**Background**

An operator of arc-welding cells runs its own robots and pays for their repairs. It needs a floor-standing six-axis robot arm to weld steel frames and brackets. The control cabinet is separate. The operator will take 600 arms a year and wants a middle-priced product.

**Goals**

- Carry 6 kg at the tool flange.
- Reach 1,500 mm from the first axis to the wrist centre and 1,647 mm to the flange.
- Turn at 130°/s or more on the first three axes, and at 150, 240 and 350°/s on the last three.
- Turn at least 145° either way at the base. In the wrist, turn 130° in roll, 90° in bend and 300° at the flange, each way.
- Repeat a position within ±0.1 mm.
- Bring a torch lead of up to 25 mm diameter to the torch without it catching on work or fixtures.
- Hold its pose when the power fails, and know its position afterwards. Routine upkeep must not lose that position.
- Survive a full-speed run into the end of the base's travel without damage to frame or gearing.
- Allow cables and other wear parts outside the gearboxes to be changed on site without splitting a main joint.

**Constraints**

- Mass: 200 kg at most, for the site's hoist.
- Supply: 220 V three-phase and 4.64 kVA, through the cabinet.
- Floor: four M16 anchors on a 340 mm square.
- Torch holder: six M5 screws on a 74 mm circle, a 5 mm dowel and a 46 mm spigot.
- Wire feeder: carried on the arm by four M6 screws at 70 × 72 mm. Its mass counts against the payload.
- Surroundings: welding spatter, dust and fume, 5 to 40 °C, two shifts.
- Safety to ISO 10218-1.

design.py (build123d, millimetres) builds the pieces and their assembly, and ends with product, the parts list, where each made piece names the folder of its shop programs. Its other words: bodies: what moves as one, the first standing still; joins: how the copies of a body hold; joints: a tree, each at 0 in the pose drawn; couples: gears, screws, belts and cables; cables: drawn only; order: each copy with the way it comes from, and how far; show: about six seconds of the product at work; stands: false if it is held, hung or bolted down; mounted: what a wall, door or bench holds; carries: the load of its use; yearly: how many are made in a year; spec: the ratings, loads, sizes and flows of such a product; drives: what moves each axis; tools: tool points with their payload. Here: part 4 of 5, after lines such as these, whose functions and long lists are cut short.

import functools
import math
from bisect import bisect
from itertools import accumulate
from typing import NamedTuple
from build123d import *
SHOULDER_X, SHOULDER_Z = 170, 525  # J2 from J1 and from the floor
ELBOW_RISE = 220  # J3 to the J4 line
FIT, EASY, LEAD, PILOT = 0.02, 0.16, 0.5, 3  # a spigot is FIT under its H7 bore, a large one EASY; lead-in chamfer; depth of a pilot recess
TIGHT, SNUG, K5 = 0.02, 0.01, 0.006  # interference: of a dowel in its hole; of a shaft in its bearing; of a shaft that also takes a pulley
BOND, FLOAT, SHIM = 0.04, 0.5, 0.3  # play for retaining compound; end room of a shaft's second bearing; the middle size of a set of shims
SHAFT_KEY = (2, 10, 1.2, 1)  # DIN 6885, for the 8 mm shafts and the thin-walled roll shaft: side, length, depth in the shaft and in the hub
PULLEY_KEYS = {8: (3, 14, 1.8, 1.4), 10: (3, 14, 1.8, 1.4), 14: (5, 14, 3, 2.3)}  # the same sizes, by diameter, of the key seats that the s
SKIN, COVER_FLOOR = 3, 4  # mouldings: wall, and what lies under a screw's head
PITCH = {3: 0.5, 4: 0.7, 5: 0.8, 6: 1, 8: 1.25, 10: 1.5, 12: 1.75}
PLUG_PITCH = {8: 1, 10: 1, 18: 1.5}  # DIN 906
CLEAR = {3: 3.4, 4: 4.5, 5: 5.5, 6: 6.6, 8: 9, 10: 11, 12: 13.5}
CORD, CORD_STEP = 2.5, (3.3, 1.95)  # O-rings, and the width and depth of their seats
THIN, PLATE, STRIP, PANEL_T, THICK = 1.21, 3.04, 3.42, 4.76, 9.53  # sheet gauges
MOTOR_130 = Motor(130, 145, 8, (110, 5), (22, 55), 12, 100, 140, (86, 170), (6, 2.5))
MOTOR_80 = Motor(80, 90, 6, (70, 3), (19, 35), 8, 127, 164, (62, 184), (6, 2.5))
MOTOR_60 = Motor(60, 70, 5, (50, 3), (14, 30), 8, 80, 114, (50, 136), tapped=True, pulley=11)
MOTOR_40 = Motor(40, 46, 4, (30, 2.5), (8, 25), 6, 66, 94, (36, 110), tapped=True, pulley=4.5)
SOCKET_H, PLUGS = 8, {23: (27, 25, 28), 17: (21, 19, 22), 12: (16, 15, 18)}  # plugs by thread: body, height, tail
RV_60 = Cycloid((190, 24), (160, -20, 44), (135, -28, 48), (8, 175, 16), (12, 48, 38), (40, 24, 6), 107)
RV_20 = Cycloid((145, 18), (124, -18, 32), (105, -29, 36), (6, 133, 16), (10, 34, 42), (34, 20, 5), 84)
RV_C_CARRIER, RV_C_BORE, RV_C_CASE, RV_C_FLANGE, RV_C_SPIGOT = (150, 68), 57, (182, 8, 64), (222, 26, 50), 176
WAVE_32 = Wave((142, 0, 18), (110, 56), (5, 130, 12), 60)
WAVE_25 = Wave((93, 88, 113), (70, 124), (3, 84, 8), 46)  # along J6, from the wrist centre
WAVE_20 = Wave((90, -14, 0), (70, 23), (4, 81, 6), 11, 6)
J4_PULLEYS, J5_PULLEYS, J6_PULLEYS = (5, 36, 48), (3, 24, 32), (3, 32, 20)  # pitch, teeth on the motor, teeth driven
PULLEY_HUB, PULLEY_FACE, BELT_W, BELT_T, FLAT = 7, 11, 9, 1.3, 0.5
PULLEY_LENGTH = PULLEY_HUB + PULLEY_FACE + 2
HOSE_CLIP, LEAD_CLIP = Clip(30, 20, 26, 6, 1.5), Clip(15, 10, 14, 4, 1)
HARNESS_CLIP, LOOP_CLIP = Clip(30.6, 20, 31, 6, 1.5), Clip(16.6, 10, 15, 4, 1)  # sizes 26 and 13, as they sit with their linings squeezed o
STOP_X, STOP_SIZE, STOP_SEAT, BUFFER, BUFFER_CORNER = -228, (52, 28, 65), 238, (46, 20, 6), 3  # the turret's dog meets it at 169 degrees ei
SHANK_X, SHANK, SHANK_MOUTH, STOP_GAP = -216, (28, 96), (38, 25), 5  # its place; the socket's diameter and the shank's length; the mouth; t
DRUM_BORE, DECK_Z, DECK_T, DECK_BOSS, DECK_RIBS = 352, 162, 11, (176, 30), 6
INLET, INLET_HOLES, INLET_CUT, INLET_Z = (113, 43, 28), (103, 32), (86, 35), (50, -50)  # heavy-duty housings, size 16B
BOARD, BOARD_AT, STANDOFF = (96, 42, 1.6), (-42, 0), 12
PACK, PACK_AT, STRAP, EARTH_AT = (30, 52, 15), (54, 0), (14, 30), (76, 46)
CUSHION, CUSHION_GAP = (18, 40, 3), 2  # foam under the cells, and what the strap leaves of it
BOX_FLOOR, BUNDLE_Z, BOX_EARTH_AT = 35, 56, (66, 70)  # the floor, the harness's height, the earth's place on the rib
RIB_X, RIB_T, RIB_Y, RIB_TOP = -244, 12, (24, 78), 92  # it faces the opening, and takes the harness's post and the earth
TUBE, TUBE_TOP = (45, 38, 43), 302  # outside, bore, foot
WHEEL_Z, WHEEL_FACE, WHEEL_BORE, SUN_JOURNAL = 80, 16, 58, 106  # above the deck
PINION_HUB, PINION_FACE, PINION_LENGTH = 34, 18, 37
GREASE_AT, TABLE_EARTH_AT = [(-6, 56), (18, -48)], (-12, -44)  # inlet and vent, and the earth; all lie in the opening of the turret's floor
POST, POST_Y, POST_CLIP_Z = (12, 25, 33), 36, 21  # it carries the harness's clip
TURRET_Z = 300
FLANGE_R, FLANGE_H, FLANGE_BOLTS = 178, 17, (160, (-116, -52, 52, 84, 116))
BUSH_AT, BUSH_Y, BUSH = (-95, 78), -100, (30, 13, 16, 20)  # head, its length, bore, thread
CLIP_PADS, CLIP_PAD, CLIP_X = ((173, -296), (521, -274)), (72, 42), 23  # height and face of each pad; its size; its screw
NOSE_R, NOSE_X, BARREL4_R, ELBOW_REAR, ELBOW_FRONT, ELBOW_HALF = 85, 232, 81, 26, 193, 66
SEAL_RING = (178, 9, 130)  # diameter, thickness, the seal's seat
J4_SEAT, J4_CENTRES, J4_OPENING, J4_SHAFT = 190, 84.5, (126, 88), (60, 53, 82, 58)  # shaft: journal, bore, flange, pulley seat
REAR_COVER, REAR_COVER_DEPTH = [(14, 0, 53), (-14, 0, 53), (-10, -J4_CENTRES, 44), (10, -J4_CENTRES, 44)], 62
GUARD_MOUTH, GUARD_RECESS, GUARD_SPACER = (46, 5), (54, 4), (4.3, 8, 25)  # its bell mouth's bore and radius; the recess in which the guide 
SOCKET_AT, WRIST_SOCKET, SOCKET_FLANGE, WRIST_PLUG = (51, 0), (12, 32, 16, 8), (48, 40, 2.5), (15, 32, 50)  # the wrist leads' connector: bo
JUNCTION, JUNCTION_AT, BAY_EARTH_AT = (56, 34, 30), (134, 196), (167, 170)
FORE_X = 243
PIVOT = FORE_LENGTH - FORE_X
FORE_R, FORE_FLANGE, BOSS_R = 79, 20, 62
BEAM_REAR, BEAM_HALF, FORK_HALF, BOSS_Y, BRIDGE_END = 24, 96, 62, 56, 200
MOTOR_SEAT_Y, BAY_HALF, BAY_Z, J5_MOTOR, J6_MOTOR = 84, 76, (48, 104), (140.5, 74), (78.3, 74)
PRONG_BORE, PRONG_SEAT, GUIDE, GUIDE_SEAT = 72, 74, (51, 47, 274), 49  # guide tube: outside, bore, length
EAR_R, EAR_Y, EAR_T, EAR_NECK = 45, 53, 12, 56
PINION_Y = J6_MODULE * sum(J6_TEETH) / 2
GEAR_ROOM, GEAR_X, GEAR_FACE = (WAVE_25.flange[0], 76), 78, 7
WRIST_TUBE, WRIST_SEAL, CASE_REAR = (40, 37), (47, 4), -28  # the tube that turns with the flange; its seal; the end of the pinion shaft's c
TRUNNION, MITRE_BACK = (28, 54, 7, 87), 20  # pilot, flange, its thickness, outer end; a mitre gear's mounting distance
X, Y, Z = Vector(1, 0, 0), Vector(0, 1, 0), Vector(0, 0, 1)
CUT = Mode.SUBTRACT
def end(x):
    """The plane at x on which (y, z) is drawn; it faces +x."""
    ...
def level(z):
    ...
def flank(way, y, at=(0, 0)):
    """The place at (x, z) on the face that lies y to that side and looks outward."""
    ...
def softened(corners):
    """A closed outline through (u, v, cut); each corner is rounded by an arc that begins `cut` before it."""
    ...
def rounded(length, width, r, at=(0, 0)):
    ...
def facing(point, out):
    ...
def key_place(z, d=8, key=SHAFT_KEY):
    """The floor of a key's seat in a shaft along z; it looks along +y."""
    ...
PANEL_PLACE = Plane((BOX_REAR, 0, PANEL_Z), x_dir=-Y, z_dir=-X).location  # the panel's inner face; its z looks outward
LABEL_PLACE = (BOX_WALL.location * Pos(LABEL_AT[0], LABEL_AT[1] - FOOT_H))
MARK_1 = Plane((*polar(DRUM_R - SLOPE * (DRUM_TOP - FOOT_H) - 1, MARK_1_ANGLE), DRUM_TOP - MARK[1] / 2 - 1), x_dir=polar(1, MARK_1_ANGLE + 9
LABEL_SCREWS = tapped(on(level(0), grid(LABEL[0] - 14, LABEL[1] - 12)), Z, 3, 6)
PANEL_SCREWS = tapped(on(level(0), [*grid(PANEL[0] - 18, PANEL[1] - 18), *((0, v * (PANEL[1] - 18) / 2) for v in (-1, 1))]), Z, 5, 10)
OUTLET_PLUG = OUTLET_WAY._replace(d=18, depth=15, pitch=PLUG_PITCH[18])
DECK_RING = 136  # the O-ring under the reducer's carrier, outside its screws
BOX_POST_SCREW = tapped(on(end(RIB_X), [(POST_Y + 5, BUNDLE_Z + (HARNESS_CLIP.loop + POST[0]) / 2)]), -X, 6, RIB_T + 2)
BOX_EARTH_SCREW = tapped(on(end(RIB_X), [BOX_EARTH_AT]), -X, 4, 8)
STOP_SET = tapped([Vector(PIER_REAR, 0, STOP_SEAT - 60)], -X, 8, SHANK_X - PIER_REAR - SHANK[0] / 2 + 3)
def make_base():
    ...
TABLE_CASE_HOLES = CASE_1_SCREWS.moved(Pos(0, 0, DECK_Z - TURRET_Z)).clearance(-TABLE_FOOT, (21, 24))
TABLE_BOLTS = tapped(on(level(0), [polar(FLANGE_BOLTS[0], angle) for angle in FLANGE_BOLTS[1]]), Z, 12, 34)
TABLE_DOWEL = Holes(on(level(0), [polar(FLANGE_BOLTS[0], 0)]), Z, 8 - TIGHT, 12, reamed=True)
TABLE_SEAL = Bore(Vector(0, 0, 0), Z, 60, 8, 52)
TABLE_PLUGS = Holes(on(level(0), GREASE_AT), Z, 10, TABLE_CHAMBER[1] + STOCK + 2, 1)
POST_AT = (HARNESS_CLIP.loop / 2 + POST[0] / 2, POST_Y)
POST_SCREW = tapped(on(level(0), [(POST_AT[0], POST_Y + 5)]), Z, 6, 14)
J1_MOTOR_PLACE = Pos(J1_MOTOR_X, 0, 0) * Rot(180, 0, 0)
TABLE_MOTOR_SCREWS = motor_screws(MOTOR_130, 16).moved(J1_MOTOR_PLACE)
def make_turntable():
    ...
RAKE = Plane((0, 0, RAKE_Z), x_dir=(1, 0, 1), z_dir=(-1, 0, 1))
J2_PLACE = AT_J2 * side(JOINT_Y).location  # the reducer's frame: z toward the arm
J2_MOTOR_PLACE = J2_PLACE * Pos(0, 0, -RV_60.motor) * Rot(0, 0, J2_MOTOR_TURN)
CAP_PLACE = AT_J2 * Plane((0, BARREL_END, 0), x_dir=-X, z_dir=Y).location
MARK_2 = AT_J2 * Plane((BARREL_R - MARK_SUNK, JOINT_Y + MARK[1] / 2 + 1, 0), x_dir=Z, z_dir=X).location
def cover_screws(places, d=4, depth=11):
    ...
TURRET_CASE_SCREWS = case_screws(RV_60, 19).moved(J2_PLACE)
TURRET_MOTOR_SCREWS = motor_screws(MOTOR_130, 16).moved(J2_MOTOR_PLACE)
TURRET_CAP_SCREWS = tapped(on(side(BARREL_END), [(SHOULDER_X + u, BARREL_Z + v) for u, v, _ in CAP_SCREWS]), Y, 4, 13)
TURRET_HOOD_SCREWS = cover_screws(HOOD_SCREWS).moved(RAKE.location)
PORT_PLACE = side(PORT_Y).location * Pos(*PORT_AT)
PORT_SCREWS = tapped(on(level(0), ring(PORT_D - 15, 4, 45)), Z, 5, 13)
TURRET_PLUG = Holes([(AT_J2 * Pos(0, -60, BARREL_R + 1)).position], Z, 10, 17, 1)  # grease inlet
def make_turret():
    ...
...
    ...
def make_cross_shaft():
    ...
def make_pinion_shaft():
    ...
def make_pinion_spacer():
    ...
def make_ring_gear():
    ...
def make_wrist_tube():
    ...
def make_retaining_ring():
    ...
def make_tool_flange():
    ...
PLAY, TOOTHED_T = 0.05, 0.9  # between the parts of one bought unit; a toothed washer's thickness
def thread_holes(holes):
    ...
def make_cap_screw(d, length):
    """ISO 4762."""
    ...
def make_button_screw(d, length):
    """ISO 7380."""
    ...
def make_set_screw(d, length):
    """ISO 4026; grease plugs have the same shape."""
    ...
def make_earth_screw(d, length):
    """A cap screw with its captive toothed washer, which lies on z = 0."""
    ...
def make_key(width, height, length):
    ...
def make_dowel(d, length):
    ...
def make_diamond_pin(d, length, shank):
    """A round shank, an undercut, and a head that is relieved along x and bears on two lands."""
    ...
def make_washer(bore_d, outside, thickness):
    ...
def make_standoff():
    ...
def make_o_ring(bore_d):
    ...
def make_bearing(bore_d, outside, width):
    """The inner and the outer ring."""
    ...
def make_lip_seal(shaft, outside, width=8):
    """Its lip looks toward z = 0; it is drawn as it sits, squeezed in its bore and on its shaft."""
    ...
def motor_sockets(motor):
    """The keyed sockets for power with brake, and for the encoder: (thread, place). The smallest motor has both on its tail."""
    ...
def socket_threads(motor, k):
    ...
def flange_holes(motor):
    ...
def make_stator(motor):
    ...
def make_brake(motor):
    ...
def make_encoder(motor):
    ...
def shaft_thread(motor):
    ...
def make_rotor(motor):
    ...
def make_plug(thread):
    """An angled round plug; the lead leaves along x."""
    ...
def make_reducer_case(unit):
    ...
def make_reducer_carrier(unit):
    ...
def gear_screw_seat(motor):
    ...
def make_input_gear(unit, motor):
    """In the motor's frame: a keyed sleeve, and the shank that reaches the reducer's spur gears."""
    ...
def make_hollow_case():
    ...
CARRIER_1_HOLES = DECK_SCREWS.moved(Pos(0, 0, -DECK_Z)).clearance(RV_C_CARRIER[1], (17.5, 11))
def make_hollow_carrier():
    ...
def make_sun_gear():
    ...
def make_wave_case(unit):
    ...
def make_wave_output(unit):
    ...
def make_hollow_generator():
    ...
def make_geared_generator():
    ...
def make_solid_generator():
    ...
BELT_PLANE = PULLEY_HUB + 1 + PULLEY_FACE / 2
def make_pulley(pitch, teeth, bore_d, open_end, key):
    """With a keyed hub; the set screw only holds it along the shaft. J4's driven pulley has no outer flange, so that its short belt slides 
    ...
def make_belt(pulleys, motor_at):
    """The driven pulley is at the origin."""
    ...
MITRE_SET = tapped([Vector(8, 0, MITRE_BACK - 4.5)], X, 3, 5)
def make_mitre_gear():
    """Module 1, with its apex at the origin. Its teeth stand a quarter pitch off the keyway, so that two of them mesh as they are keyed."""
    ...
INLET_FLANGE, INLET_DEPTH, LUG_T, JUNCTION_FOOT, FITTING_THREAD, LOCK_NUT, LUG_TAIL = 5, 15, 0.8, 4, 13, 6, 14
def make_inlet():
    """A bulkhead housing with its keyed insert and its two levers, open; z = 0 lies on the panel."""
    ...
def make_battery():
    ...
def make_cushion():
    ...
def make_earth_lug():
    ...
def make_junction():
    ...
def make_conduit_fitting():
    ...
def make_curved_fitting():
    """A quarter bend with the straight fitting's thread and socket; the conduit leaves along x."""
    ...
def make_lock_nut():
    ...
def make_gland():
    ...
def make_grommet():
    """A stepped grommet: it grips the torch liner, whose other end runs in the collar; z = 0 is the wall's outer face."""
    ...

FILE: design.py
def make_wrist_socket():
    """z = 0 is the rear plate's outer face."""
    (width, length, tail, nose), (span, _, thickness) = WRIST_SOCKET, SOCKET_FLANGE
    with BuildPart() as housing:
        extrude(level(-THICK - tail) * rounded(width, length, 2), THICK + tail, Z)
        extrude(rounded(width, span, 5), thickness, Z)
        extrude(level(thickness) * rounded(width - 1, length - 4, 1), nose, Z)
        thread_holes(SOCKET_SCREWS.moved(Pos(*SOCKET_AT, THICK).inverse()).clearance(thickness))
    return housing.part


def make_wrist_plug():
    """Its hood stands beside the pulley, and lets the leads out toward -y behind the guard."""
    (width, length, _, nose), thickness = WRIST_SOCKET, SOCKET_FLANGE[2]
    with BuildPart() as plug:
        extrude(level(thickness) * rounded(*WRIST_PLUG[:2], 4), WRIST_PLUG[2], Z)
        extrude(level(thickness) * rounded(width - 1 + PLAY, length - 4 + PLAY, 1), nose, Z, mode=CUT)
    return plug.part


@functools.cache
def make_clip(size):
    """DIN 3016; the screw is at the origin."""
    loop, width, reach, screw, band = size
    with BuildPart() as clip:
        with BuildSketch(Plane.XZ):
            with Locations((-reach, loop / 2)):
                Circle(loop / 2)
                Circle(loop / 2 - band, mode=CUT)
        extrude(amount=width / 2, both=True)
        extrude(Face(softened([(-reach, -width / 2, 0), (1.5 * screw, -width / 2, 0.4 * width), (1.5 * screw, width / 2, 0.4 * width), (-reach, width / 2, 0)])), band, Z)
        Hole(CLEAR[screw] / 2)
    return clip.part


# ================================================================ where the links and the drives stand
def lifted(place, z):
    return place * Pos(0, 0, z)


FLIP = Rot(0, 180, 0)
ON_DECK, TURRET, UPPER = Pos(0, 0, DECK_Z), Pos(0, 0, TURRET_Z), Pos(SHOULDER_X, 0, SHOULDER_Z)
ELBOW = UPPER * AT_J3
FORE = ELBOW * Pos(FORE_X, 0, ELBOW_RISE)
WRIST = FORE * Pos(PIVOT, 0, 0)
REDUCER_2, REDUCER_3, REDUCER_4, REDUCER_5 = TURRET * J2_PLACE, ELBOW * J3_PLACE, ELBOW * J4_PLACE, WRIST * flank(-1, PRONG_SEAT) * Rot(180, 0, 0)
REAR, NOSE, BAY_SEAT, PORT = ELBOW * REAR_PLACE, ELBOW * ON_J4(NOSE_X).location, ELBOW * BAY_PLACE, TURRET * PORT_PLACE
MOTOR_1, MOTOR_2, MOTOR_3 = TURRET * J1_MOTOR_PLACE, TURRET * J2_MOTOR_PLACE, ELBOW * J3_MOTOR_PLACE
MOTOR_4, MOTOR_5, MOTOR_6 = REAR * Pos(*J4_MOTOR_AT), FORE * flank(-1, MOTOR_SEAT_Y, J5_MOTOR), FORE * flank(1, MOTOR_SEAT_Y, J6_MOTOR)
MOTORS = {"J1": (MOTOR_130, MOTOR_1), "J2": (MOTOR_130, MOTOR_2), "J3": (MOTOR_80, MOTOR_3), "J4": (MOTOR_60, MOTOR_4), "J5": (MOTOR_40, MOTOR_5), "J6": (MOTOR_40, MOTOR_6)}
PINION_1 = lifted(MOTOR_1, TURRET_Z - DECK_Z - WHEEL_Z + 1 - PINION_LENGTH)
SHAFT_4 = lifted(REDUCER_4, J4_NOSE - J4_SEAT) * FLIP
ON_TRUNNION, ON_CAP, ON_FLANGE = WRIST * flank(1, EAR_Y), WRIST * flank(1, PRONG_SEAT), WRIST * ON_J6
CROSS, PINION_6 = WRIST * flank(1, PINION_Y), ON_FLANGE * Pos(PINION_Y, 0, 0)
MITRES = [PINION_6, CROSS]
ON_BOARD, ON_PACK, ON_LUG = (PANEL_PLACE * Pos(*at, z) * FLIP for at, z in ((BOARD_AT, PANEL_T - STANDOFF), (PACK_AT, 0), (EARTH_AT, 0)))
INLETS = [PANEL_PLACE * Pos(0, v, PANEL_T) for v in INLET_Z]
ON_STOP, ON_JUNCTION = Pos(STOP_X, 0, STOP_SEAT + STOP_GAP), BAY_SEAT * Pos(*JUNCTION_AT)
CONDUIT_ENDS = [lifted(PORT, PORT_HUB), BAY_SEAT * BAY_PORT]
MARKS = [("base", MARK_1), ("turret", TURRET * MARK_2), ("upper arm", UPPER * MARK_3_ARM), ("elbow", ELBOW * MARK_3), ("elbow", ELBOW * MARK_4)]
WEBS = [UPPER * flank(-1, -web, (0, z)) for _, z, web, _ in HUBS]
CLIPS = [UPPER * flank(-1, -y, (CLIP_X, z)) for z, y in CLIP_PADS]
ON_CLAMPS = [UPPER * CLAMP_SEATS[0] * CLAMP_PLACE, UPPER * CLAMP_SEATS[1]]
POSTS = [place * Pos(*POST_AT) for place in (Plane((RIB_X, 0, BUNDLE_Z), x_dir=Z, z_dir=-X).location, TURRET)]
ON_COLLAR = FORE * end(FORE_FLANGE).location
ON_GUARD, ON_SOCKET = lifted(REAR, THICK + GUARD_SPACER[2]), REAR * Pos(*SOCKET_AT, THICK)
HARNESS_CLIPS = [post * Plane(POST_CLIP_SCREW.at[0], x_dir=Y, z_dir=-X).location for post in POSTS]  # the harness twists over the 470 mm between these two
LEAD_CLIPS = [FORE * Plane(p, x_dir=X, z_dir=-Z).location for p in LEAD_CLIP_SCREWS.at]
EARTHS = {  # body, the lug's place, the screw's length
    "Panel": ("base", ON_LUG, 6), "Base": ("base", Plane(BOX_EARTH_SCREW.at[0], x_dir=-Y, z_dir=-X).location, 8), "Turret": ("turret", TURRET * Pos(*TABLE_EARTH_AT) * Rot(0, 0, -90), 8),
    "Elbow": ("elbow", BAY_SEAT * Pos(*BAY_EARTH_AT) * Rot(0, 0, 180), 8), "Forearm": ("forearm", FORE * Plane(FORE_EARTH_SCREW.at[0], x_dir=Y, z_dir=-Z).location, 8)}
PULLEYS = {  # pitch and teeth, bore, how far the shaft's face lies from the axis, set screw, place, body
    "J4 motor": (J4_PULLEYS[:2], MOTOR_60.shaft[0], MOTOR_60.shaft[0] / 2 - FLAT, (4, 16), lifted(MOTOR_4, J4_PULLEY - J4_JOURNAL), "j4 rotor"),
    "J4 shaft": (J4_PULLEYS[::2], J4_SHAFT[3], (J4_SHAFT[3] - FIT) / 2, (4, 6), lifted(SHAFT_4, J4_PULLEY), "j4 shaft"),
    "J5 motor": (J5_PULLEYS[:2], MOTOR_40.shaft[0], MOTOR_40.shaft[0] / 2 - FLAT, (3, 6), lifted(MOTOR_5, PULLEY_Y - MOTOR_SEAT_Y), "j5 rotor"),
    "J5 shaft": (J5_PULLEYS[::2], WAVE_20.bore - 1, (WAVE_20.bore - 1) / 2 - FLAT, (3, 8), WRIST * flank(-1, PULLEY_Y), "j5 shaft"),
    "J6 motor": (J6_PULLEYS[:2], MOTOR_40.shaft[0], MOTOR_40.shaft[0] / 2 - FLAT, (3, 10), lifted(MOTOR_6, PULLEY_Y - MOTOR_SEAT_Y), "j6 rotor"),
    "J6 shaft": (J6_PULLEYS[::2], 8, (8 + K5) / 2, (3, 4), WRIST * flank(1, PULLEY_Y), "j6 cross shaft")}
BOUGHT_SHAFTS = ("J4 motor", "J5 motor", "J5 shaft", "J6 motor")  # at the motors' peaks their keys press the hubs with under 30 MPa


def pulley(name):
    size, bore_d, *_ = PULLEYS[name]
    return make_pulley(*size, bore_d, open_end=name == "J4 shaft", key=PULLEY_KEYS[bore_d] if name in BOUGHT_SHAFTS else SHAFT_KEY)


def socket(axis, k):
    """Where a motor's plug sits; the plugs of J3 and J4 have their tails upward."""
    motor, place = MOTORS[axis]
    return place * motor_sockets(motor)[k][1] * Rot(0, 0, -90 if axis in ("J3", "J4") else 0)


def radial(place, r, z, out=X):
    return place * facing(out * r + Z * z, out).location


def held(holes, place, lift=0):
    return holes.moved(place).seats(lift)


class Set(NamedTuple):
    """Like standard parts that go in at one step."""
    standard: str
    size: tuple
    body: str
    places: list


SOCKET, BUTTON, GRUB, DOWEL, WASHER, GREASE = "ISO4762", "ISO7380", "ISO4026", "ISO2338", "ISO7089", "grease plug DIN 906"
EARTH, KEY, SHIM_RING, WIDE_WASHER = "earth screw with captive toothed washer", "parallel key DIN 6885 A", "shim ring, 0.1 to 0.5 thick as measured,", "large washer DIN 9021,"
KEEPER, SLEEVE, DIAMOND = (3.2, 9, 0.8), "spacer sleeve", "hardened diamond pin with round press-in shank,"
WASHERS = {4: (4.3, 9, 0.8), 5: (5.3, 10, 1), 6: (6.4, 12, 1.6), 10: (10.5, 20, 2), 12: (13, 24, 2.5)}


def diamond_pin(hole, length, body, link, outward):
    """Beside a reducer's pilot: it is relieved along the radius, so that the pilot alone centres the link and the pin only clocks it. It is captive between two blind holes."""
    floor = Plane(hole.at[0] - hole.out * hole.depth, x_dir=outward, z_dir=hole.out)
    return Set(DIAMOND, (round(hole.d), length, hole.depth), body, [link * floor.location])


SETS = {
    "Stop screw": Set(GRUB, (8, 20), "base", [radial(Pos(SHANK_X, 0, 0), SHANK_D / 2 + 20, STOP_SET.at[0].Z, -X)]),  # it only keeps the block in its socket
    "Rating plate screw": Set(BUTTON, (3, 6), "base", held(LABEL_SCREWS, LABEL_PLACE, THIN)),
    "Panel screw": Set(SOCKET, (5, 12), "base", held(PANEL_SCREWS, PANEL_PLACE, PANEL_T)),
    "Inlet screw": Set(SOCKET, (4, 10), "base", held(INLET_SCREWS, PANEL_PLACE, INLET_FLANGE)),

    "Board screw": Set(SOCKET, (3, 8), "base", [ON_BOARD * Pos(*at, BOARD[2]) for at in BOARD_POINTS]),
    "Strap screw": Set(BUTTON, (4, 6), "base", held(STRAP_SCREWS, PANEL_PLACE, THIN)),
    "Box clip screw": Set(SOCKET, (6, 12), "base", [lifted(HARNESS_CLIPS[0], HARNESS_CLIP.band)]),
    "Box post screw": Set(SOCKET, (6, 45), "base", BOX_POST_SCREW.seats(POST[2])),
    "J1 carrier screw": Set(SOCKET, (10, 75), "base", held(CARRIER_1_HOLES, ON_DECK)),
    "J1 outlet plug": Set(GREASE, (18, 10), "base", OUTLET_PLUG.seats(-1)),
    "Centre wheel screw": Set(SOCKET, (5, 25), "j1 sun", held(SUN_SCREWS, ON_DECK, WHEEL_FACE)),
    "J1 case washer": Set(WASHER, (10,), "turret", held(TABLE_CASE_HOLES, TURRET)),
    "J1 case screw": Set(SOCKET, (10, 80), "turret", held(TABLE_CASE_HOLES, TURRET, WASHERS[10][2])),
    "J1 grease plug": Set(GREASE, (10, 10), "turret", held(TABLE_PLUGS, TURRET)),
    "Post clip screw": Set(SOCKET, (6, 12), "turret", [lifted(HARNESS_CLIPS[1], HARNESS_CLIP.band)]),
    "Post screw": Set(SOCKET, (6, 45), "turret", held(POST_SCREW, TURRET, POST[2])),
    "Turret dowel": Set(DOWEL, (8, 20), "turret", held(TABLE_DOWEL, TURRET, -TABLE_DOWEL.depth)),
    "Turret washer": Set(WASHER, (12,), "turret", held(TABLE_BOLTS, TURRET, FLANGE_H)),
    "Turret screw": Set(SOCKET, (12, 45), "turret", held(TABLE_BOLTS, TURRET, FLANGE_H + WASHERS[12][2])),
    "Pinion set screw": Set(GRUB, (5, 5), "j1 rotor", [radial(PINION_1, (MOTOR_130.shaft[0] - FIT) / 2 + 5, PINION_SET.at[0].Z, Y)]),
    "J1 motor screw": Set(SOCKET, (8, 25), "turret", held(TABLE_MOTOR_SCREWS, TURRET, MOTOR_130.flange)),
    "J2 case screw": Set(SOCKET, (8, 40), "turret", held(TURRET_CASE_SCREWS, TURRET, RV_60.flange[1])),
    "J2 gear screw": Set(SOCKET, (6, 40), "j2 rotor", [lifted(MOTOR_2, gear_screw_seat(MOTOR_130))]),
    "J2 motor screw": Set(SOCKET, (8, 25), "turret", held(TURRET_MOTOR_SCREWS, TURRET, MOTOR_130.flange)),
    "J2 grease plug": Set(GREASE, (10, 10), "turret", held(TURRET_PLUG, TURRET, -1.5)),
    "Conduit flange screw": Set(SOCKET, (5, 16), "turret", held(PORT_SCREWS, PORT, PORT_T)),
    "Turret cover screw": Set(SOCKET, (4, 12), "turret", held(TURRET_HOOD_SCREWS, TURRET, COVER_FLOOR)),
    "Shoulder cap screw": Set(SOCKET, (4, 12), "turret", held(TURRET_CAP_SCREWS, TURRET, COVER_FLOOR)),
    "Shoulder dowel": diamond_pin(ARM_DOWELS[0], 24, "upper arm", UPPER, Z),
    "Elbow dowel": diamond_pin(ARM_DOWELS[1], 18, "upper arm", UPPER, Z),
    "Shoulder screw": Set(SOCKET, (12, 40), "upper arm", held(ARM_HOLES[0], UPPER, PLATE)),
    "Elbow screw": Set(SOCKET, (10, 30), "upper arm", held(ARM_HOLES[1], UPPER, PLATE)),
    "Arm grease plug": Set(GREASE, (10, 10), "upper arm", [place for holes in ARM_PLUGS for place in held(holes, UPPER)]),
    "Clip washer": Set(WASHER, (6,), "upper arm", [lifted(place, HOSE_CLIP.band) for place in CLIPS]),
    "Clip screw": Set(SOCKET, (6, 12), "upper arm", [lifted(place, HOSE_CLIP.band + WASHERS[6][2]) for place in CLIPS]),
    "Clamp screw": Set(SOCKET, (6, 30), "upper arm", held(CLAMP_HOLES, UPPER)[:2]),
    "Guide screw": Set(SOCKET, (6, 25), "upper arm", held(CLAMP_HOLES, UPPER)[2:]),
    "J3 case screw": Set(SOCKET, (6, 30), "elbow", held(ELBOW_CASE_SCREWS, ELBOW, RV_20.flange[1])),
    "J3 gear screw": Set(SOCKET, (5, 40), "j3 rotor", [lifted(MOTOR_3, gear_screw_seat(MOTOR_80))]),
    "J3 motor screw": Set(SOCKET, (6, 20), "elbow", held(ELBOW_MOTOR_SCREWS, ELBOW, MOTOR_80.flange)),
    "J3 grease plug": Set(GREASE, (10, 10), "elbow", held(ELBOW_PLUG, ELBOW, -1.5)),
    "Roll shaft screw": Set(SOCKET, (4, 16), "j4 shaft", held(GENERATOR_SCREWS, SHAFT_4, ROLL_SHAFT[0][1][2])),
    "Roll shaft key": Set(KEY, (2, 2, 10), "j4 shaft", [SHAFT_4 * key_place(ROLL_KEY, J4_SHAFT[3]).location]),
    "J4 case screw": Set(SOCKET, (5, 30), "elbow", held(NOSE_CASE_SCREWS, ELBOW, WAVE_32.flange[2])),
    "Seal ring screw": Set(SOCKET, (4, 12), "elbow", held(SEAL_RING_HOLES, NOSE)),
    "J4 motor washer": Set(WASHER, (5,), "elbow", held(flange_holes(MOTOR_60), MOTOR_4, THICK)),
    "J4 motor screw": Set(SOCKET, (5, 16), "elbow", held(flange_holes(MOTOR_60), MOTOR_4, THICK + WASHERS[5][2])),
    "Rear plate dowel": Set(DOWEL, (5, 16), "elbow", held(REAR_DOWELS, REAR, -REAR_DOWELS.depth)),
    "Rear plate screw": Set(SOCKET, (5, 20), "elbow", held(REAR_SCREWS, REAR, THICK)),
    "Socket screw": Set(SOCKET, (3, 10), "elbow", held(SOCKET_SCREWS, REAR, SOCKET_FLANGE[2])),
    "Guard spacer": Set(SLEEVE, GUARD_SPACER, "elbow", held(GUARD_SCREWS, REAR)),
    "Guard screw": Set(SOCKET, (4, 40), "elbow", held(GUARD_HOLES, ON_GUARD)),
    "Loop clip screw": Set(SOCKET, (4, 10), "elbow", held(LOOP_CLIP_SCREW, ON_GUARD, LOOP_CLIP.band)),
    "Junction screw": Set(SOCKET, (4, 12), "elbow", held(JUNCTION_SCREWS, BAY_SEAT, JUNCTION_FOOT)),
    "Bracket screw": Set(SOCKET, (5, 12), "elbow", held(BRACKET_SCREWS, BAY_SEAT * ON_BRACKET, PLATE)),
    "Elbow cover screw": Set(SOCKET, (4, 12), "elbow", held(cover_screws(BAY_SCREWS), BAY_SEAT, COVER_FLOOR)),
    "Rear cover screw": Set(SOCKET, (4, 12), "elbow", held(REAR_COVER_THREADS, REAR, COVER_FLOOR)),
    # The forearm's screws are drawn to 10 kN and the ear's to 7 kN: their washers press the faced seats with 180 and 150 MPa. Either dowel alone bears its joint's peak torque.
    "Forearm dowel": diamond_pin(FORE_DOWEL, 16, "forearm", FORE, -Z),
    "Forearm washer": Set(WASHER, (5,), "forearm", held(FORE_HOLES.behind(FORE_FLANGE - PILOT), FORE)),
    "Forearm screw": Set(SOCKET, (5, 25), "forearm", held(FORE_HOLES.behind(FORE_FLANGE - PILOT), FORE, WASHERS[5][2])),
    "Lead clip screw": Set(SOCKET, (4, 8), "forearm", [lifted(place, LEAD_CLIP.band) for place in LEAD_CLIPS]),
    "J5 case screw": Set(SOCKET, (4, 25), "forearm", held(prong_features(-1)[1][0], FORE, CAP_T)),
    "Bearing cap screw": Set(SOCKET, (4, 25), "forearm", held(prong_features(1)[1][0], FORE, CAP_T)),
    "J5 motor screw": Set(SOCKET, (4, 8), "forearm", held(flange_holes(MOTOR_40), MOTOR_5, STRIP)),
    "J6 motor screw": Set(SOCKET, (4, 8), "forearm", held(flange_holes(MOTOR_40), MOTOR_6, STRIP)),
    "J5 plate screw": Set(SOCKET, (4, 10), "forearm", held(prong_features(-1)[1][1], FORE, STRIP)),
    "J6 plate screw": Set(SOCKET, (4, 10), "forearm", held(prong_features(1)[1][1], FORE, STRIP)),
    "Right cover screw": Set(SOCKET, (3, 10), "forearm", held(prong_features(-1)[1][2], FORE, COVER_FLOOR)),
    "Left cover screw": Set(SOCKET, (3, 10), "forearm", held(prong_features(1)[1][2], FORE, COVER_FLOOR)),
    "Ear dowel": diamond_pin(EAR_DOWEL, 10, "wrist", WRIST, X),
    "Ear washer": Set(WASHER, (4,), "wrist", held(EAR_HOLES.behind(EAR_T - EAR_SEAT.depth), WRIST)),
    "Ear screw": Set(SOCKET, (4, 16), "wrist", held(EAR_HOLES.behind(EAR_T - EAR_SEAT.depth), WRIST, WASHERS[4][2])),
    "Trunnion screw": Set(SOCKET, (4, 16), "wrist", held(TRUNNION_SCREWS, WRIST, TRUNNION[2])),
    "Keeper washer": Set(WIDE_WASHER, KEEPER, "wrist", held(KEEPER_SCREWS, WRIST)),
    "Keeper screw": Set(SOCKET, (3, 8), "wrist", held(KEEPER_SCREWS, WRIST, KEEPER[2])),
    "Retaining ring screw": Set(SOCKET, (4, 35), "wrist", held(RING_HOLES, ON_FLANGE)),
    "J6 case screw": Set(SOCKET, (3, 25), "wrist", held(CASE_6_HOLES, ON_FLANGE)),
    "Wrist grease plug": Set(GREASE, (8, 8), "wrist", [place for holes in WRIST_PLUGS for place in held(holes, WRIST, -0.5)]),
    "Tool flange screw": Set(SOCKET, (4, 16), "flange", held(FLANGE_HOLES, ON_FLANGE)),
    "Driven mitre shim": Set(SHIM_RING, (8.1, 12), "j6 pinion", [lifted(PINION_6, MITRE_BACK)]),
    "Driving mitre shim": Set(SHIM_RING, (8.1, 12), "j6 cross shaft", [lifted(CROSS, MITRE_BACK)]),
    "Driven mitre key": Set(KEY, (2, 2, 10), "j6 pinion", [PINION_6 * key_place(MITRE_KEY).location]),
    "Driving mitre key": Set(KEY, (2, 2, 10), "j6 cross shaft", [CROSS * key_place(MITRE_KEY).location]),
    "Pulley key": Set(KEY, (2, 2, 10), "j6 cross shaft", [CROSS * key_place(PULLEY_KEY).location]),
    "Driven mitre set screw": Set(GRUB, (3, 4), "j6 pinion", held(MITRE_SET, MITRES[0])),
    "Driving mitre set screw": Set(GRUB, (3, 4), "j6 cross shaft", held(MITRE_SET, MITRES[1])),
    **{f"{name} key": Set(KEY, (PULLEY_KEYS[d][0], *PULLEY_KEYS[d][:2]), body, [place * key_place(PULLEY_LENGTH / 2, d, PULLEY_KEYS[d]).location]) for name, (_, d, _, _, place, body) in PULLEYS.items() if name in BOUGHT_SHAFTS},
    **{f"{name} set screw": Set(GRUB, size, body, [radial(place, face + size[1], BELT_PLANE)]) for name, (_, _, face, size, place, body) in PULLEYS.items()},
    **{f"{name} mark screw": Set(SOCKET, (3, 12), body, held(MARK_HOLES, place)) for name, (body, place) in zip(("Base", "Turret", "Arm", "Elbow", "Nose"), MARKS)},
    **{f"{name} earth screw": Set(EARTH, (4, length), body, [lifted(place, LUG_T)]) for name, (body, place, length) in EARTHS.items()},
}
SHAPES = {SOCKET: make_cap_screw, BUTTON: make_button_screw, GRUB: make_set_screw, GREASE: make_set_screw, DOWEL: make_dowel, DIAMOND: make_diamond_pin, WASHER: lambda d: make_washer(*WASHERS[d]),
          EARTH: make_earth_screw, KEY: make_key, SHIM_RING: lambda *size: make_washer(*size, SHIM), WIDE_WASHER: make_washer, SLEEVE: make_washer}


def fitted(name):
    part = SHAPES[SETS[name].standard](*SETS[name].size)
    return [place * part for place in SETS[name].places]


BEARINGS = {  # catalogue name, sizes, grams, place, and the copies that the inner and the outer ring sit on
    "Sun bearing": ("ball bearing 6811 C3", (55, 72, 9), 83, lifted(ON_DECK, SUN_JOURNAL), "J1 sun gear", "Turntable"),  # wide clearance, as both rings are pressed
    "Roll shaft bearing": ("ball bearing 6812-2RS", ROLL_BEARING, 105, lifted(REAR, -BEARING_PROUD), "Roll shaft", "Rear plate"),
    "Prong bearing": ("ball bearing 6906-2RS", (30, 47, 9), 50, ON_CAP, "Trunnion", "Bearing cap"),
    "Mitre bearing": ("ball bearing 608-2RS C3", (8, 22, 7), 12, lifted(ON_TRUNNION, INNER_BEARING), "Cross shaft", "Trunnion"),
    "Pulley bearing": ("ball bearing 608-2RS C3", (8, 22, 7), 12, lifted(ON_TRUNNION, TRUNNION_END - 7), "Cross shaft", "Trunnion"),
    "Tail bearing": ("ball bearing 608-2RS C3", (8, 22, 7), 12, lifted(PINION_6, MITRE_BACK + SHIM), "Pinion shaft", "Wrist body"),
    "Pinion bearing": ("ball bearing 609-2RS C3", (9, 24, 7), 14, lifted(PINION_6, GEAR_ROOM[1] - 7), "Pinion shaft", "Wrist body")}
O_RINGS = {"J1 case ring": (172, lifted(ON_DECK, RV_C_FLANGE[2] + 4 + CORD_STEP[0] / 2)), "J2 case ring": (156, lifted(REDUCER_2, RV_60.body[1] / 2)), "J3 case ring": (120, lifted(REDUCER_3, RV_20.body[1] / 2)),
           **{f"{axis} motor ring": (MOTORS[axis][0].pilot[0], lifted(MOTORS[axis][1], CORD_STEP[1] / 2)) for axis in ("J1", "J2")},
           "J3 motor ring": (MOTOR_80.pilot[0] - 2 * CORD - 1, lifted(MOTOR_3, MOTOR_80.pilot[1] + CORD_STEP[1] / 2)),
           "J1 carrier ring": (DECK_RING, lifted(ON_DECK, -CORD_STEP[1] / 2)),
           **{f"{axis} {name} ring": (d, UPPER * place) for name, d, seats in zip(("carrier", "grease hole"), CARRIER_RINGS, ARM_RING_SEATS) for axis, place in zip(("J2", "J3"), seats.seats(-CORD_STEP[1] / 2))}}


def race(name, outer):
    return BEARINGS[name][3] * make_bearing(*BEARINGS[name][1])[outer]


def o_ring(name):
    return O_RINGS[name][1] * make_o_ring(O_RINGS[name][0])


if __name__ == "__main__":
    mark, lug, fitting, gland = make_zero_mark(), make_earth_lug(), make_conduit_fitting(), make_gland()
    motor_plate, large_plug, small_plug, inlet, standoff, stop_buffer = make_motor_plate(), make_plug(23), make_plug(12), make_inlet(), make_standoff(), make_stop_buffer()
    shoulder_plate, elbow_plate, post, cable_bush = make_shoulder_screw_plate(), make_elbow_screw_plate(), make_harness_post(), make_cable_bush()
    assembly = Compound(children=[
        Pos(0, 0, 0) * make_base(),  # Base-1
        ON_STOP * make_stop_block(),  # Stop block-1
        *[ON_STOP * flank(way, STOP_SIZE[1] / 2, (0, STOP_SIZE[2] - BUFFER[1] / 2)) * stop_buffer for way in (-1, 1)],  # Stop buffer
        LABEL_PLACE * make_rating_plate(),  # Rating plate-1
        PANEL_PLACE * make_connector_panel(),  # Connector panel-1
        INLETS[0] * inlet,  # Power inlet-1
        INLETS[1] * inlet,  # Signal inlet-1
        *[PANEL_PLACE * facing(p, -Z).location * standoff for p in STANDOFF_HOLES.at],  # Standoff
        ON_BOARD * make_battery_board(),  # Battery board-1
        ON_PACK * make_cushion(),  # Cushion-1
        lifted(ON_PACK, CUSHION_GAP) * make_battery(),  # Battery-1
        ON_PACK * make_battery_strap(),  # Battery strap-1
        *[place * lug for _, place, _ in EARTHS.values()],  # Earth lug
        *[place * make_clip(HARNESS_CLIP) for place in HARNESS_CLIPS],  # Harness clip
        *[place * mark for _, place in MARKS],  # Zero mark
        ON_DECK * make_cable_tube(),  # Cable tube-1
        *[ON_DECK * place * cable_bush for place in (Pos(0, 0, TUBE_FOOT) * FLIP, Pos(0, 0, TUBE_LENGTH))],  # Cable bush
        o_ring("J1 carrier ring"),  # J1 carrier ring-1
        ON_DECK * make_hollow_carrier(),  # J1 carrier-1
        ON_DECK * make_hollow_case(),  # J1 case-1
        ON_DECK * make_sun_gear(),  # J1 sun gear-1
        o_ring("J1 case ring"),  # J1 case ring-1
        lifted(ON_DECK, WHEEL_Z) * make_centre_wheel(),  # Centre wheel-1
        race("Sun bearing", 0),  # Sun bearing inner-1
        race("Sun bearing", 1),  # Sun bearing outer-1
        TURRET * make_turntable(),  # Turntable-1
        lifted(TURRET, -TABLE_SEAL.depth) * make_lip_seal(TUBE[0], TABLE_SEAL.d),  # J1 seal-1
        *[place * post for place in POSTS],  # Harness post
        TURRET * make_turret(),  # Turret-1
        MOTOR_1 * make_stator(MOTOR_130),  # J1 stator-1
        MOTOR_1 * make_rotor(MOTOR_130),  # J1 rotor-1
        MOTOR_1 * make_brake(MOTOR_130),  # J1 brake-1
        MOTOR_1 * make_encoder(MOTOR_130),  # J1 encoder-1
        socket("J1", 0) * large_plug,  # J1 power plug-1
        socket("J1", 1) * small_plug,  # J1 encoder plug-1
        o_ring("J1 motor ring"),  # J1 motor ring-1
        PINION_1 * make_motor_pinion(),  # Motor pinion-1
        REDUCER_2 * make_reducer_case(RV_60),  # J2 case-1
        REDUCER_2 * make_reducer_carrier(RV_60),  # J2 carrier-1
        o_ring("J2 case ring"),  # J2 case ring-1
        MOTOR_2 * make_input_gear(RV_60, MOTOR_130),  # J2 input gear-1
        MOTOR_2 * make_stator(MOTOR_130),  # J2 stator-1
        MOTOR_2 * make_rotor(MOTOR_130),  # J2 rotor-1
        MOTOR_2 * make_brake(MOTOR_130),  # J2 brake-1
        MOTOR_2 * make_encoder(MOTOR_130),  # J2 encoder-1
        socket("J2", 0) * large_plug,  # J2 power plug-1
        socket("J2", 1) * small_plug,  # J2 encoder plug-1
        o_ring("J2 motor ring"),  # J2 motor ring-1
        PORT * make_conduit_flange(),  # Conduit flange-1
        CONDUIT_ENDS[0] * fitting,  # Conduit fitting-1
        TURRET * flank(-1, -BUSH_Y, BUSH_AT) * make_hose_bush(),  # Hose bush-1
        TURRET * RAKE.location * make_turret_cover(),  # Turret cover-1

        TURRET * CAP_PLACE * make_shoulder_cap(),  # Shoulder cap-1
        UPPER * make_upper_arm(),  # Upper arm-1
        o_ring("J2 carrier ring"),  # J2 carrier ring-1
        o_ring("J2 grease hole ring"),  # J2 grease hole ring-1
        o_ring("J3 carrier ring"),  # J3 carrier ring-1
        o_ring("J3 grease hole ring"),  # J3 grease hole ring-1
        *[WEBS[0] * Rot(0, 0, angle) * shoulder_plate for angle in (0, 180)],  # Shoulder screw plate
        *[WEBS[1] * Rot(0, 0, angle) * elbow_plate for angle in (0, 180)],  # Elbow screw plate
        ON_CLAMPS[0] * make_conduit_clamp(),  # Conduit clamp-1
        ON_CLAMPS[1] * make_conduit_guide(),  # Conduit guide-1
        *[place * make_clip(HOSE_CLIP) for place in CLIPS],  # Hose clip
        ELBOW * make_elbow_housing(),  # Elbow housing-1
        REDUCER_3 * make_reducer_case(RV_20),  # J3 case-1
        REDUCER_3 * make_reducer_carrier(RV_20),  # J3 carrier-1
        o_ring("J3 case ring"),  # J3 case ring-1
        MOTOR_3 * make_input_gear(RV_20, MOTOR_80),  # J3 input gear-1
        MOTOR_3 * make_stator(MOTOR_80),  # J3 stator-1
        MOTOR_3 * make_rotor(MOTOR_80),  # J3 rotor-1
        MOTOR_3 * make_brake(MOTOR_80),  # J3 brake-1
        MOTOR_3 * make_encoder(MOTOR_80),  # J3 encoder-1
        socket("J3", 0) * make_plug(17),  # J3 power plug-1
        socket("J3", 1) * small_plug,  # J3 encoder plug-1
        o_ring("J3 motor ring"),  # J3 motor ring-1
        *[place * gland for place in held(GLAND_THREADS, ELBOW)],  # Gland
        REDUCER_4 * make_wave_case(WAVE_32),  # J4 case-1
        REDUCER_4 * make_wave_output(WAVE_32),  # J4 flexspline-1
        REDUCER_4 * make_hollow_generator(),  # J4 wave generator-1
        SHAFT_4 * make_roll_shaft(),  # Roll shaft-1
        NOSE * make_seal_ring(),  # Seal ring-1
        lifted(NOSE, 1) * make_lip_seal(WAVE_32.output[0], SEAL_RING[2]),  # J4 seal-1
        REAR * make_rear_plate(),  # Rear plate-1
        ON_SOCKET * make_wrist_socket(),  # Wrist socket-1
        ON_SOCKET * make_wrist_plug(),  # Wrist plug-1
        ON_GUARD * make_belt_guard(),  # Belt guard-1
        ON_GUARD * LOOP_CLIP_PLACE * make_clip(LOOP_CLIP),  # Loop clip-1
        race("Roll shaft bearing", 0),  # Roll shaft bearing inner-1
        race("Roll shaft bearing", 1),  # Roll shaft bearing outer-1
        MOTOR_4 * make_stator(MOTOR_60),  # J4 stator-1
        MOTOR_4 * make_rotor(MOTOR_60),  # J4 rotor-1
        MOTOR_4 * make_brake(MOTOR_60),  # J4 brake-1
        MOTOR_4 * make_encoder(MOTOR_60),  # J4 encoder-1
        socket("J4", 0) * small_plug,  # J4 power plug-1
        socket("J4", 1) * small_plug,  # J4 encoder plug-1
        PULLEYS["J4 motor"][4] * pulley("J4 motor"),  # J4 motor pulley-1
        PULLEYS["J4 shaft"][4] * pulley("J4 shaft"),  # J4 shaft pulley-1
        PULLEYS["J4 shaft"][4] * make_belt(J4_PULLEYS, J4_MOTOR_AT),  # J4 belt-1
        lifted(REAR, THICK) * make_rear_cover(),  # Rear cover-1
        lifted(REAR, THICK + REAR_COVER_DEPTH) * make_grommet(),  # Grommet-1
        ON_JUNCTION * make_junction(),  # Junction-1
        BAY_SEAT * ON_BRACKET * make_conduit_bracket(),  # Conduit bracket-1
        CONDUIT_ENDS[1] * make_curved_fitting(),  # Curved conduit fitting-1
        BAY_SEAT * make_elbow_cover(),  # Elbow cover-1
        lifted(CONDUIT_ENDS[1], -SKIN) * FLIP * make_lock_nut(),  # Lock nut-1
        FORE * make_forearm(),  # Forearm-1
        ON_COLLAR * FLIP * make_guide_tube(),  # Guide tube-1
        ON_COLLAR * Rot(0, 0, 180) * make_liner_collar(),  # Liner collar-1
        lifted(ON_COLLAR, 1) * FLIP * make_torch_liner(),  # Torch liner-1
        *[place * make_clip(LEAD_CLIP) for place in LEAD_CLIPS],  # Lead clip
        REDUCER_5 * make_wave_case(WAVE_20),  # J5 case-1
        REDUCER_5 * make_wave_output(WAVE_20),  # J5 flexspline-1
        REDUCER_5 * make_solid_generator(),  # J5 wave generator-1
        MOTOR_5 * motor_plate,  # Motor plate-1
        MOTOR_5 * make_stator(MOTOR_40),  # J5 stator-1
        MOTOR_5 * make_rotor(MOTOR_40),  # J5 rotor-1
        MOTOR_5 * make_brake(MOTOR_40),  # J5 brake-1
        MOTOR_5 * make_encoder(MOTOR_40),  # J5 encoder-1
        socket("J5", 0) * small_plug,  # J5 power plug-1
        socket("J5", 1) * small_plug,  # J5 encoder plug-1
        PULLEYS["J5 motor"][4] * pulley("J5 motor"),  # J5 motor pulley-1
        PULLEYS["J5 shaft"][4] * pulley("J5 shaft"),  # J5 shaft pulley-1
        PULLEYS["J5 shaft"][4] * make_belt(J5_PULLEYS, (J5_MOTOR[0] - PIVOT, J5_MOTOR[1])),  # J5 belt-1
        MOTOR_6 * motor_plate,  # Motor plate-2
        MOTOR_6 * make_stator(MOTOR_40),  # J6 stator-1
        MOTOR_6 * make_rotor(MOTOR_40),  # J6 rotor-1
        MOTOR_6 * make_brake(MOTOR_40),  # J6 brake-1
        MOTOR_6 * make_encoder(MOTOR_40),  # J6 encoder-1
        socket("J6", 0) * small_plug,  # J6 power plug-1
        socket("J6", 1) * small_plug,  # J6 encoder plug-1
        PULLEYS["J6 motor"][4] * pulley("J6 motor"),  # J6 motor pulley-1
        PULLEYS["J6 shaft"][4] * pulley("J6 shaft"),  # J6 shaft pulley-1
        PULLEYS["J6 shaft"][4] * make_belt(J6_PULLEYS, (PIVOT - J6_MOTOR[0], J6_MOTOR[1])),  # J6 belt-1
        ON_CAP * make_bearing_cap(),  # Bearing cap-1
        race("Prong bearing", 0),  # Prong bearing inner-1
        race("Prong bearing", 1),  # Prong bearing outer-1
        FORE * flank(-1, BEAM_HALF) * make_right_belt_cover(),  # Right belt cover-1
        FORE * flank(1, BEAM_HALF) * make_left_belt_cover(),  # Left belt cover-1
        WRIST * make_wrist_body(),  # Wrist body-1
        ON_TRUNNION * make_trunnion(),  # Trunnion-1
        CROSS * make_cross_shaft(),  # Cross shaft-1
        race("Mitre bearing", 0),  # Mitre bearing inner-1
        race("Mitre bearing", 1),  # Mitre bearing outer-1
        race("Pulley bearing", 0),  # Pulley bearing inner-1
        race("Pulley bearing", 1),  # Pulley bearing outer-1
        *[place * make_mitre_gear() for place in MITRES],  # Mitre gear
        PINION_6 * make_pinion_shaft(),  # Pinion shaft-1
        PINION_6 * make_pinion_spacer(),  # Pinion spacer-1
        race("Tail bearing", 0),  # Tail bearing inner-1
        race("Tail bearing", 1),  # Tail bearing outer-1
        race("Pinion bearing", 0),  # Pinion bearing inner-1
        race("Pinion bearing", 1),  # Pinion bearing outer-1
        ON_FLANGE * make_ring_gear(),  # Ring gear-1
        ON_FLANGE * make_wave_case(WAVE_25),  # J6 case-1
        ON_FLANGE * make_wave_output(WAVE_25),  # J6 flexspline-1
        ON_FLANGE * make_geared_generator(),  # J6 wave generator-1
        ON_FLANGE * make_retaining_ring(),  # Retaining ring-1
        lifted(ON_FLANGE, GEAR_ROOM[1]) * FLIP * make_lip_seal(WRIST_TUBE[0], *WRIST_SEAL),  # J6 seal-1
        ON_FLANGE * make_wrist_tube(),  # Wrist tube-1
        ON_FLANGE * make_tool_flange(),  # Tool flange-1
        *fitted("Stop screw"),  # Stop screw
        *fitted("Rating plate screw"),  # Rating plate screw
        *fitted("Panel screw"),  # Panel screw
        *fitted("Inlet screw"),  # Inlet screw
        *fitted("Board screw"),  # Board screw
        *fitted("Strap screw"),  # Strap screw
        *fitted("Box clip screw"),  # Box clip screw
        *fitted("Box post screw"),  # Box post screw
        *fitted("J1 carrier screw"),  # J1 carrier screw
        *fitted("J1 outlet plug"),  # J1 outlet plug
        *fitted("Centre wheel screw"),  # Centre wheel screw
        *fitted("J1 case washer"),  # J1 case washer
        *fitted("J1 case screw"),  # J1 case screw
        *fitted("J1 grease plug"),  # J1 grease plug
        *fitted("Post clip screw"),  # Post clip screw
        *fitted("Post screw"),  # Post screw
        *fitted("Turret dowel"),  # Turret dowel
        *fitted("Turret washer"),  # Turret washer
        *fitted("Turret screw"),  # Turret screw
        *fitted("Pinion set screw"),  # Pinion set screw
        *fitted("J1 motor screw"),  # J1 motor screw
        *fitted("J2 case screw"),  # J2 case screw
        *fitted("J2 gear screw"),  # J2 gear screw
        *fitted("J2 motor screw"),  # J2 motor screw
        *fitted("J2 grease plug"),  # J2 grease plug
        *fitted("Conduit flange screw"),  # Conduit flange screw
        *fitted("Turret cover screw"),  # Turret cover screw
        *fitted("Shoulder cap screw"),  # Shoulder cap screw
        *fitted("Shoulder dowel"),  # Shoulder dowel
        *fitted("Elbow dowel"),  # Elbow dowel
        *fitted("Shoulder screw"),  # Shoulder screw
        *fitted("Elbow screw"),  # Elbow screw
        *fitted("Arm grease plug"),  # Arm grease plug
        *fitted("Clip washer"),  # Clip washer
        *fitted("Clip screw"),  # Clip screw
        *fitted("Clamp screw"),  # Clamp screw
        *fitted("Guide screw"),  # Guide screw
        *fitted("J3 case screw"),  # J3 case screw
        *fitted("J3 gear screw"),  # J3 gear screw
        *fitted("J3 motor screw"),  # J3 motor screw
        *fitted("J3 grease plug"),  # J3 grease plug
        *fitted("Roll shaft screw"),  # Roll shaft screw
        *fitted("Roll shaft key"),  # Roll shaft key
        *fitted("J4 case screw"),  # J4 case screw
        *fitted("Seal ring screw"),  # Seal ring screw
        *fitted("J4 motor washer"),  # J4 motor washer
        *fitted("J4 motor screw"),  # J4 motor screw
        *fitted("Rear plate dowel"),  # Rear plate dowel
        *fitted("Rear plate screw"),  # Rear plate screw
        *fitted("Junction screw"),  # Junction screw
        *fitted("Bracket screw"),  # Bracket screw
        *fitted("Socket screw"),  # Socket screw
        *fitted("Guard spacer"),  # Guard spacer
        *fitted("Guard screw"),  # Guard screw
        *fitted("Loop clip screw"),  # Loop clip screw
        *fitted("Elbow cover screw"),  # Elbow cover screw
        *fitted("Rear cover screw"),  # Rear cover screw
        *fitted("Forearm dowel"),  # Forearm dowel
        *fitted("Forearm washer"),  # Forearm washer
        *fitted("Forearm screw"),  # Forearm screw
        *fitted("Lead clip screw"),  # Lead clip screw
        *fitted("J5 case screw"),  # J5 case screw
        *fitted("Bearing cap screw"),  # Bearing cap screw
        *fitted("J5 motor screw"),  # J5 motor screw
        *fitted("J6 motor screw"),  # J6 motor screw
        *fitted("J5 plate screw"),  # J5 plate screw
        *fitted("J6 plate screw"),  # J6 plate screw
        *fitted("Right cover screw"),  # Right cover screw
        *fitted("Left cover screw"),  # Left cover screw
        *fitted("Ear dowel"),  # Ear dowel
        *fitted("Ear washer"),  # Ear washer
        *fitted("Ear screw"),  # Ear screw
        *fitted("Trunnion screw"),  # Trunnion screw
        *fitted("Keeper washer"),  # Keeper washer
        *fitted("Keeper screw"),  # Keeper screw
        *fitted("Retaining ring screw"),  # Retaining ring screw
        *fitted("J6 case screw"),  # J6 case screw
        *fitted("Wrist grease plug"),  # Wrist grease plug
        *fitted("Tool flange screw"),  # Tool flange screw
        *fitted("Driven mitre shim"),  # Driven mitre shim
        *fitted("Driving mitre shim"),  # Driving mitre shim
        *fitted("Driven mitre key"),  # Driven mitre key
        *fitted("Driving mitre key"),  # Driving mitre key
        *fitted("Pulley key"),  # Pulley key
        *fitted("J4 motor key"),  # J4 motor key
        *fitted("J5 motor key"),  # J5 motor key
        *fitted("J5 shaft key"),  # J5 shaft key
        *fitted("J6 motor key"),  # J6 motor key
        *fitted("Driven mitre set screw"),  # Driven mitre set screw
        *fitted("Driving mitre set screw"),  # Driving mitre set screw
        *fitted("J4 motor set screw"),  # J4 motor set screw
        *fitted("J4 shaft set screw"),  # J4 shaft set screw
        *fitted("J5 motor set screw"),  # J5 motor set screw
        *fitted("J5 shaft set screw"),  # J5 shaft set screw
        *fitted("J6 motor set screw"),  # J6 motor set screw
        *fitted("J6 shaft set screw"),  # J6 shaft set screw
        *fitted("Base mark screw"),  # Base mark screw
        *fitted("Turret mark screw"),  # Turret mark screw
        *fitted("Arm mark screw"),  # Arm mark screw
        *fitted("Elbow mark screw"),  # Elbow mark screw
        *fitted("Nose mark screw"),  # Nose mark screw
        *fitted("Panel earth screw"),  # Panel earth screw
        *fitted("Base earth screw"),  # Base earth screw
        *fitted("Turret earth screw"),  # Turret earth screw
        *fitted("Elbow earth screw"),  # Elbow earth screw
        *fitted("Forearm earth screw"),  # Forearm earth screw
    ])


# ================================================================ the product
COUNT = {"Stop buffer": 2, "Standoff": 4, "Shoulder screw plate": 2, "Elbow screw plate": 2, "Hose clip": 2, "Gland": 2, "Motor plate": 2,
         "Earth lug": len(EARTHS), "Harness clip": 2, "Harness post": 2, "Cable bush": 2, "Lead clip": 2,
         **{name: len(parts.places) for name, parts in SETS.items()}}
RED, BLACK, COVERS, BLACKENED = "#d81e1e paint", "#2a2a2c paint", "#242426 plastic", "blackened steel"
STEEL = 0.00785  # grams a cubic millimetre


def copies(*names):
    return [copy for name in names for copy in ([name] if name[-2] in "-" else [f"{name}-{k + 1}" for k in range(COUNT.get(name, 1))])]


def xyz(v):
    return [round(c, 3) + 0 for c in v]


def along(place, way=Z):
    return (place * Pos(way)).position - place.position


def male(d, pitch, length, start=0):
    return [{"male": True, "d": d, "pitch": pitch, "from": (0, 0, start), "to": (0, 0, start - length)}]


def made(material, finish, *names, **more):
    return {name: {"folder": name.lower().replace(" ", "_"), "material": material, "finish": finish, **more} for name in names}


def bought(name, material, finish, parts):
    """The parts of one bought unit: grams, and threads if it has any."""
    return {part: {"bought": name, "material": material, "finish": finish, "grams": grams, **({"threads": threads[0]} if threads else {})} for part, (grams, *threads) in parts.items()}


SERVOS = {  # watts, rated torque (three times as much at peak), the brake's torque, and grams of stator, rotor, brake and encoder; the largest is rated at 2000 rpm and runs to 3000
    MOTOR_130: (1500, 7.2, 13, (4700, 1450, 1500, 350)), MOTOR_80: (1000, 3.18, 3.2, (2250, 850, 800, 200)), MOTOR_60: (400, 1.27, 1.3, (950, 260, 400, 120)),
    MOTOR_40: (150, 0.48, 0.48, (450, 90, 220, 60))}
PLUG_AMPS = {23: 30, 17: 20, 12: 12}


def servo(axis):
    motor = MOTORS[axis][0]
    watts, torque, holds, (stator, rotor, brake, encoder) = SERVOS[motor]
    name = f"AC servo motor 220 V {watts} W, {torque} N m, 3000 rpm, {motor.side} flange {f'tapped M{motor.screw}' if motor.tapped else 'with shaft seal'}, 24 V brake {holds} N m, 17-bit absolute encoder{' that counts turns without a battery' if motor is MOTOR_40 else ''}"
    power, signal, on_tail = socket_threads(motor, 0).threads(), socket_threads(motor, 1).threads(), motor is MOTOR_40
    parts = bought(name, "aluminium", "#1c1c1e paint", {f"{axis} stator": (stator, *[flange_holes(motor).threads()] * motor.tapped), f"{axis} brake": (brake, *[power] * (not on_tail)), f"{axis} encoder": (encoder, power * on_tail + signal)})
    parts |= bought(name, "steel", "steel", {f"{axis} rotor": (rotor, *[shaft_thread(motor).threads()] * bool(motor.key))})
    for (thread, _), use in zip(motor_sockets(motor), ("power plug", "encoder plug")):
        rating = f"motor and brake, 6 poles, 630 V {PLUG_AMPS[thread]} A" if use == "power plug" else "encoder, 8 poles"
        parts |= bought(f"keyed angled plug M{thread}, {rating}", "zinc", "black plastic", {f"{axis} {use}": (4 * thread - 20, male(thread, 1, SOCKET_H - 2))})
    return parts


def standard(parts):
    if parts.standard == GREASE:
        return {"bought": f"{GREASE} M{parts.size[0]}x{PLUG_PITCH[parts.size[0]]}", "material": "steel", "finish": "zinc steel", "grams": round(STEEL * make_set_screw(*parts.size).volume, 1), "threads": male(parts.size[0], PLUG_PITCH[parts.size[0]], parts.size[1])}
    name = f"{parts.standard} {'M' * (parts.standard in (SOCKET, BUTTON, GRUB, WASHER, EARTH))}{'x'.join(f'{size:g}' for size in parts.size)}"
    if parts.standard == EARTH:
        return {"bought": name, "material": "steel", "finish": "zinc steel", "grams": 2, "threads": male(4, PITCH[4], parts.size[1] - TOOTHED_T)}
    if parts.standard in (KEY, SHIM_RING, WIDE_WASHER, SLEEVE, DIAMOND):
        return {"bought": name, "material": "steel", "finish": "steel", "grams": round(STEEL * SHAPES[parts.standard](*parts.size).volume, 1)}
    return {"bought": name, "finish": "zinc steel"}


def bearing(name):
    catalogue, _, grams, *_ = BEARINGS[name]
    return bought(catalogue, "steel", "steel", {f"{name} inner": (round(0.35 * grams),), f"{name} outer": (round(0.65 * grams),)})


PIECES = {
    **made("cast iron", BLACK, "Base"),
    **made("aluminium A356", RED, "Turret", "Upper arm", "Elbow housing", "Forearm", "Wrist body", "Turntable"),  # solution treated and aged to T6 before machining
    **made("PC-ABS V0", COVERS, "Turret cover", "Shoulder cap", "Elbow cover", "Rear cover", "Right belt cover", "Left belt cover"),
    **made("mild steel S235", BLACK, "Connector panel", "Conduit bracket"),
    **made("mild steel S235", BLACKENED, "Stop block", "Zero mark", "Motor plate", "Seal ring"),
    **made("steel C45", "#2c5a26 paint", "Shoulder screw plate", "Elbow screw plate"),  # hardened, and bare under the heads
    **made("galvanised steel DX51D", "zinc steel", "Battery strap"),
    **made("aluminium 5052-H32", "aluminium", "Rating plate"),
    **made("aluminium 6061-T6", RED, "Rear plate"),
    **made("aluminium 6061-T6", "aluminium", "Guide tube", "Liner collar", "Roll shaft", "Bearing cap", "Harness post"),
    **made("aluminium 6061-T6", BLACK, "Conduit flange", "Retaining ring"),
    **made("aluminium 6061-T6", "aluminium", "Hose bush", threads=male(BUSH[3], 1.5, 12, -3)),
    **made("steel C45", "steel", "Cable tube", "Trunnion", "Cross shaft", "Pinion spacer", "Wrist tube", "Tool flange"),
    **made("case-hardening steel 16MnCr5", "steel", "Centre wheel", "Motor pinion", "Pinion shaft", "Ring gear"),
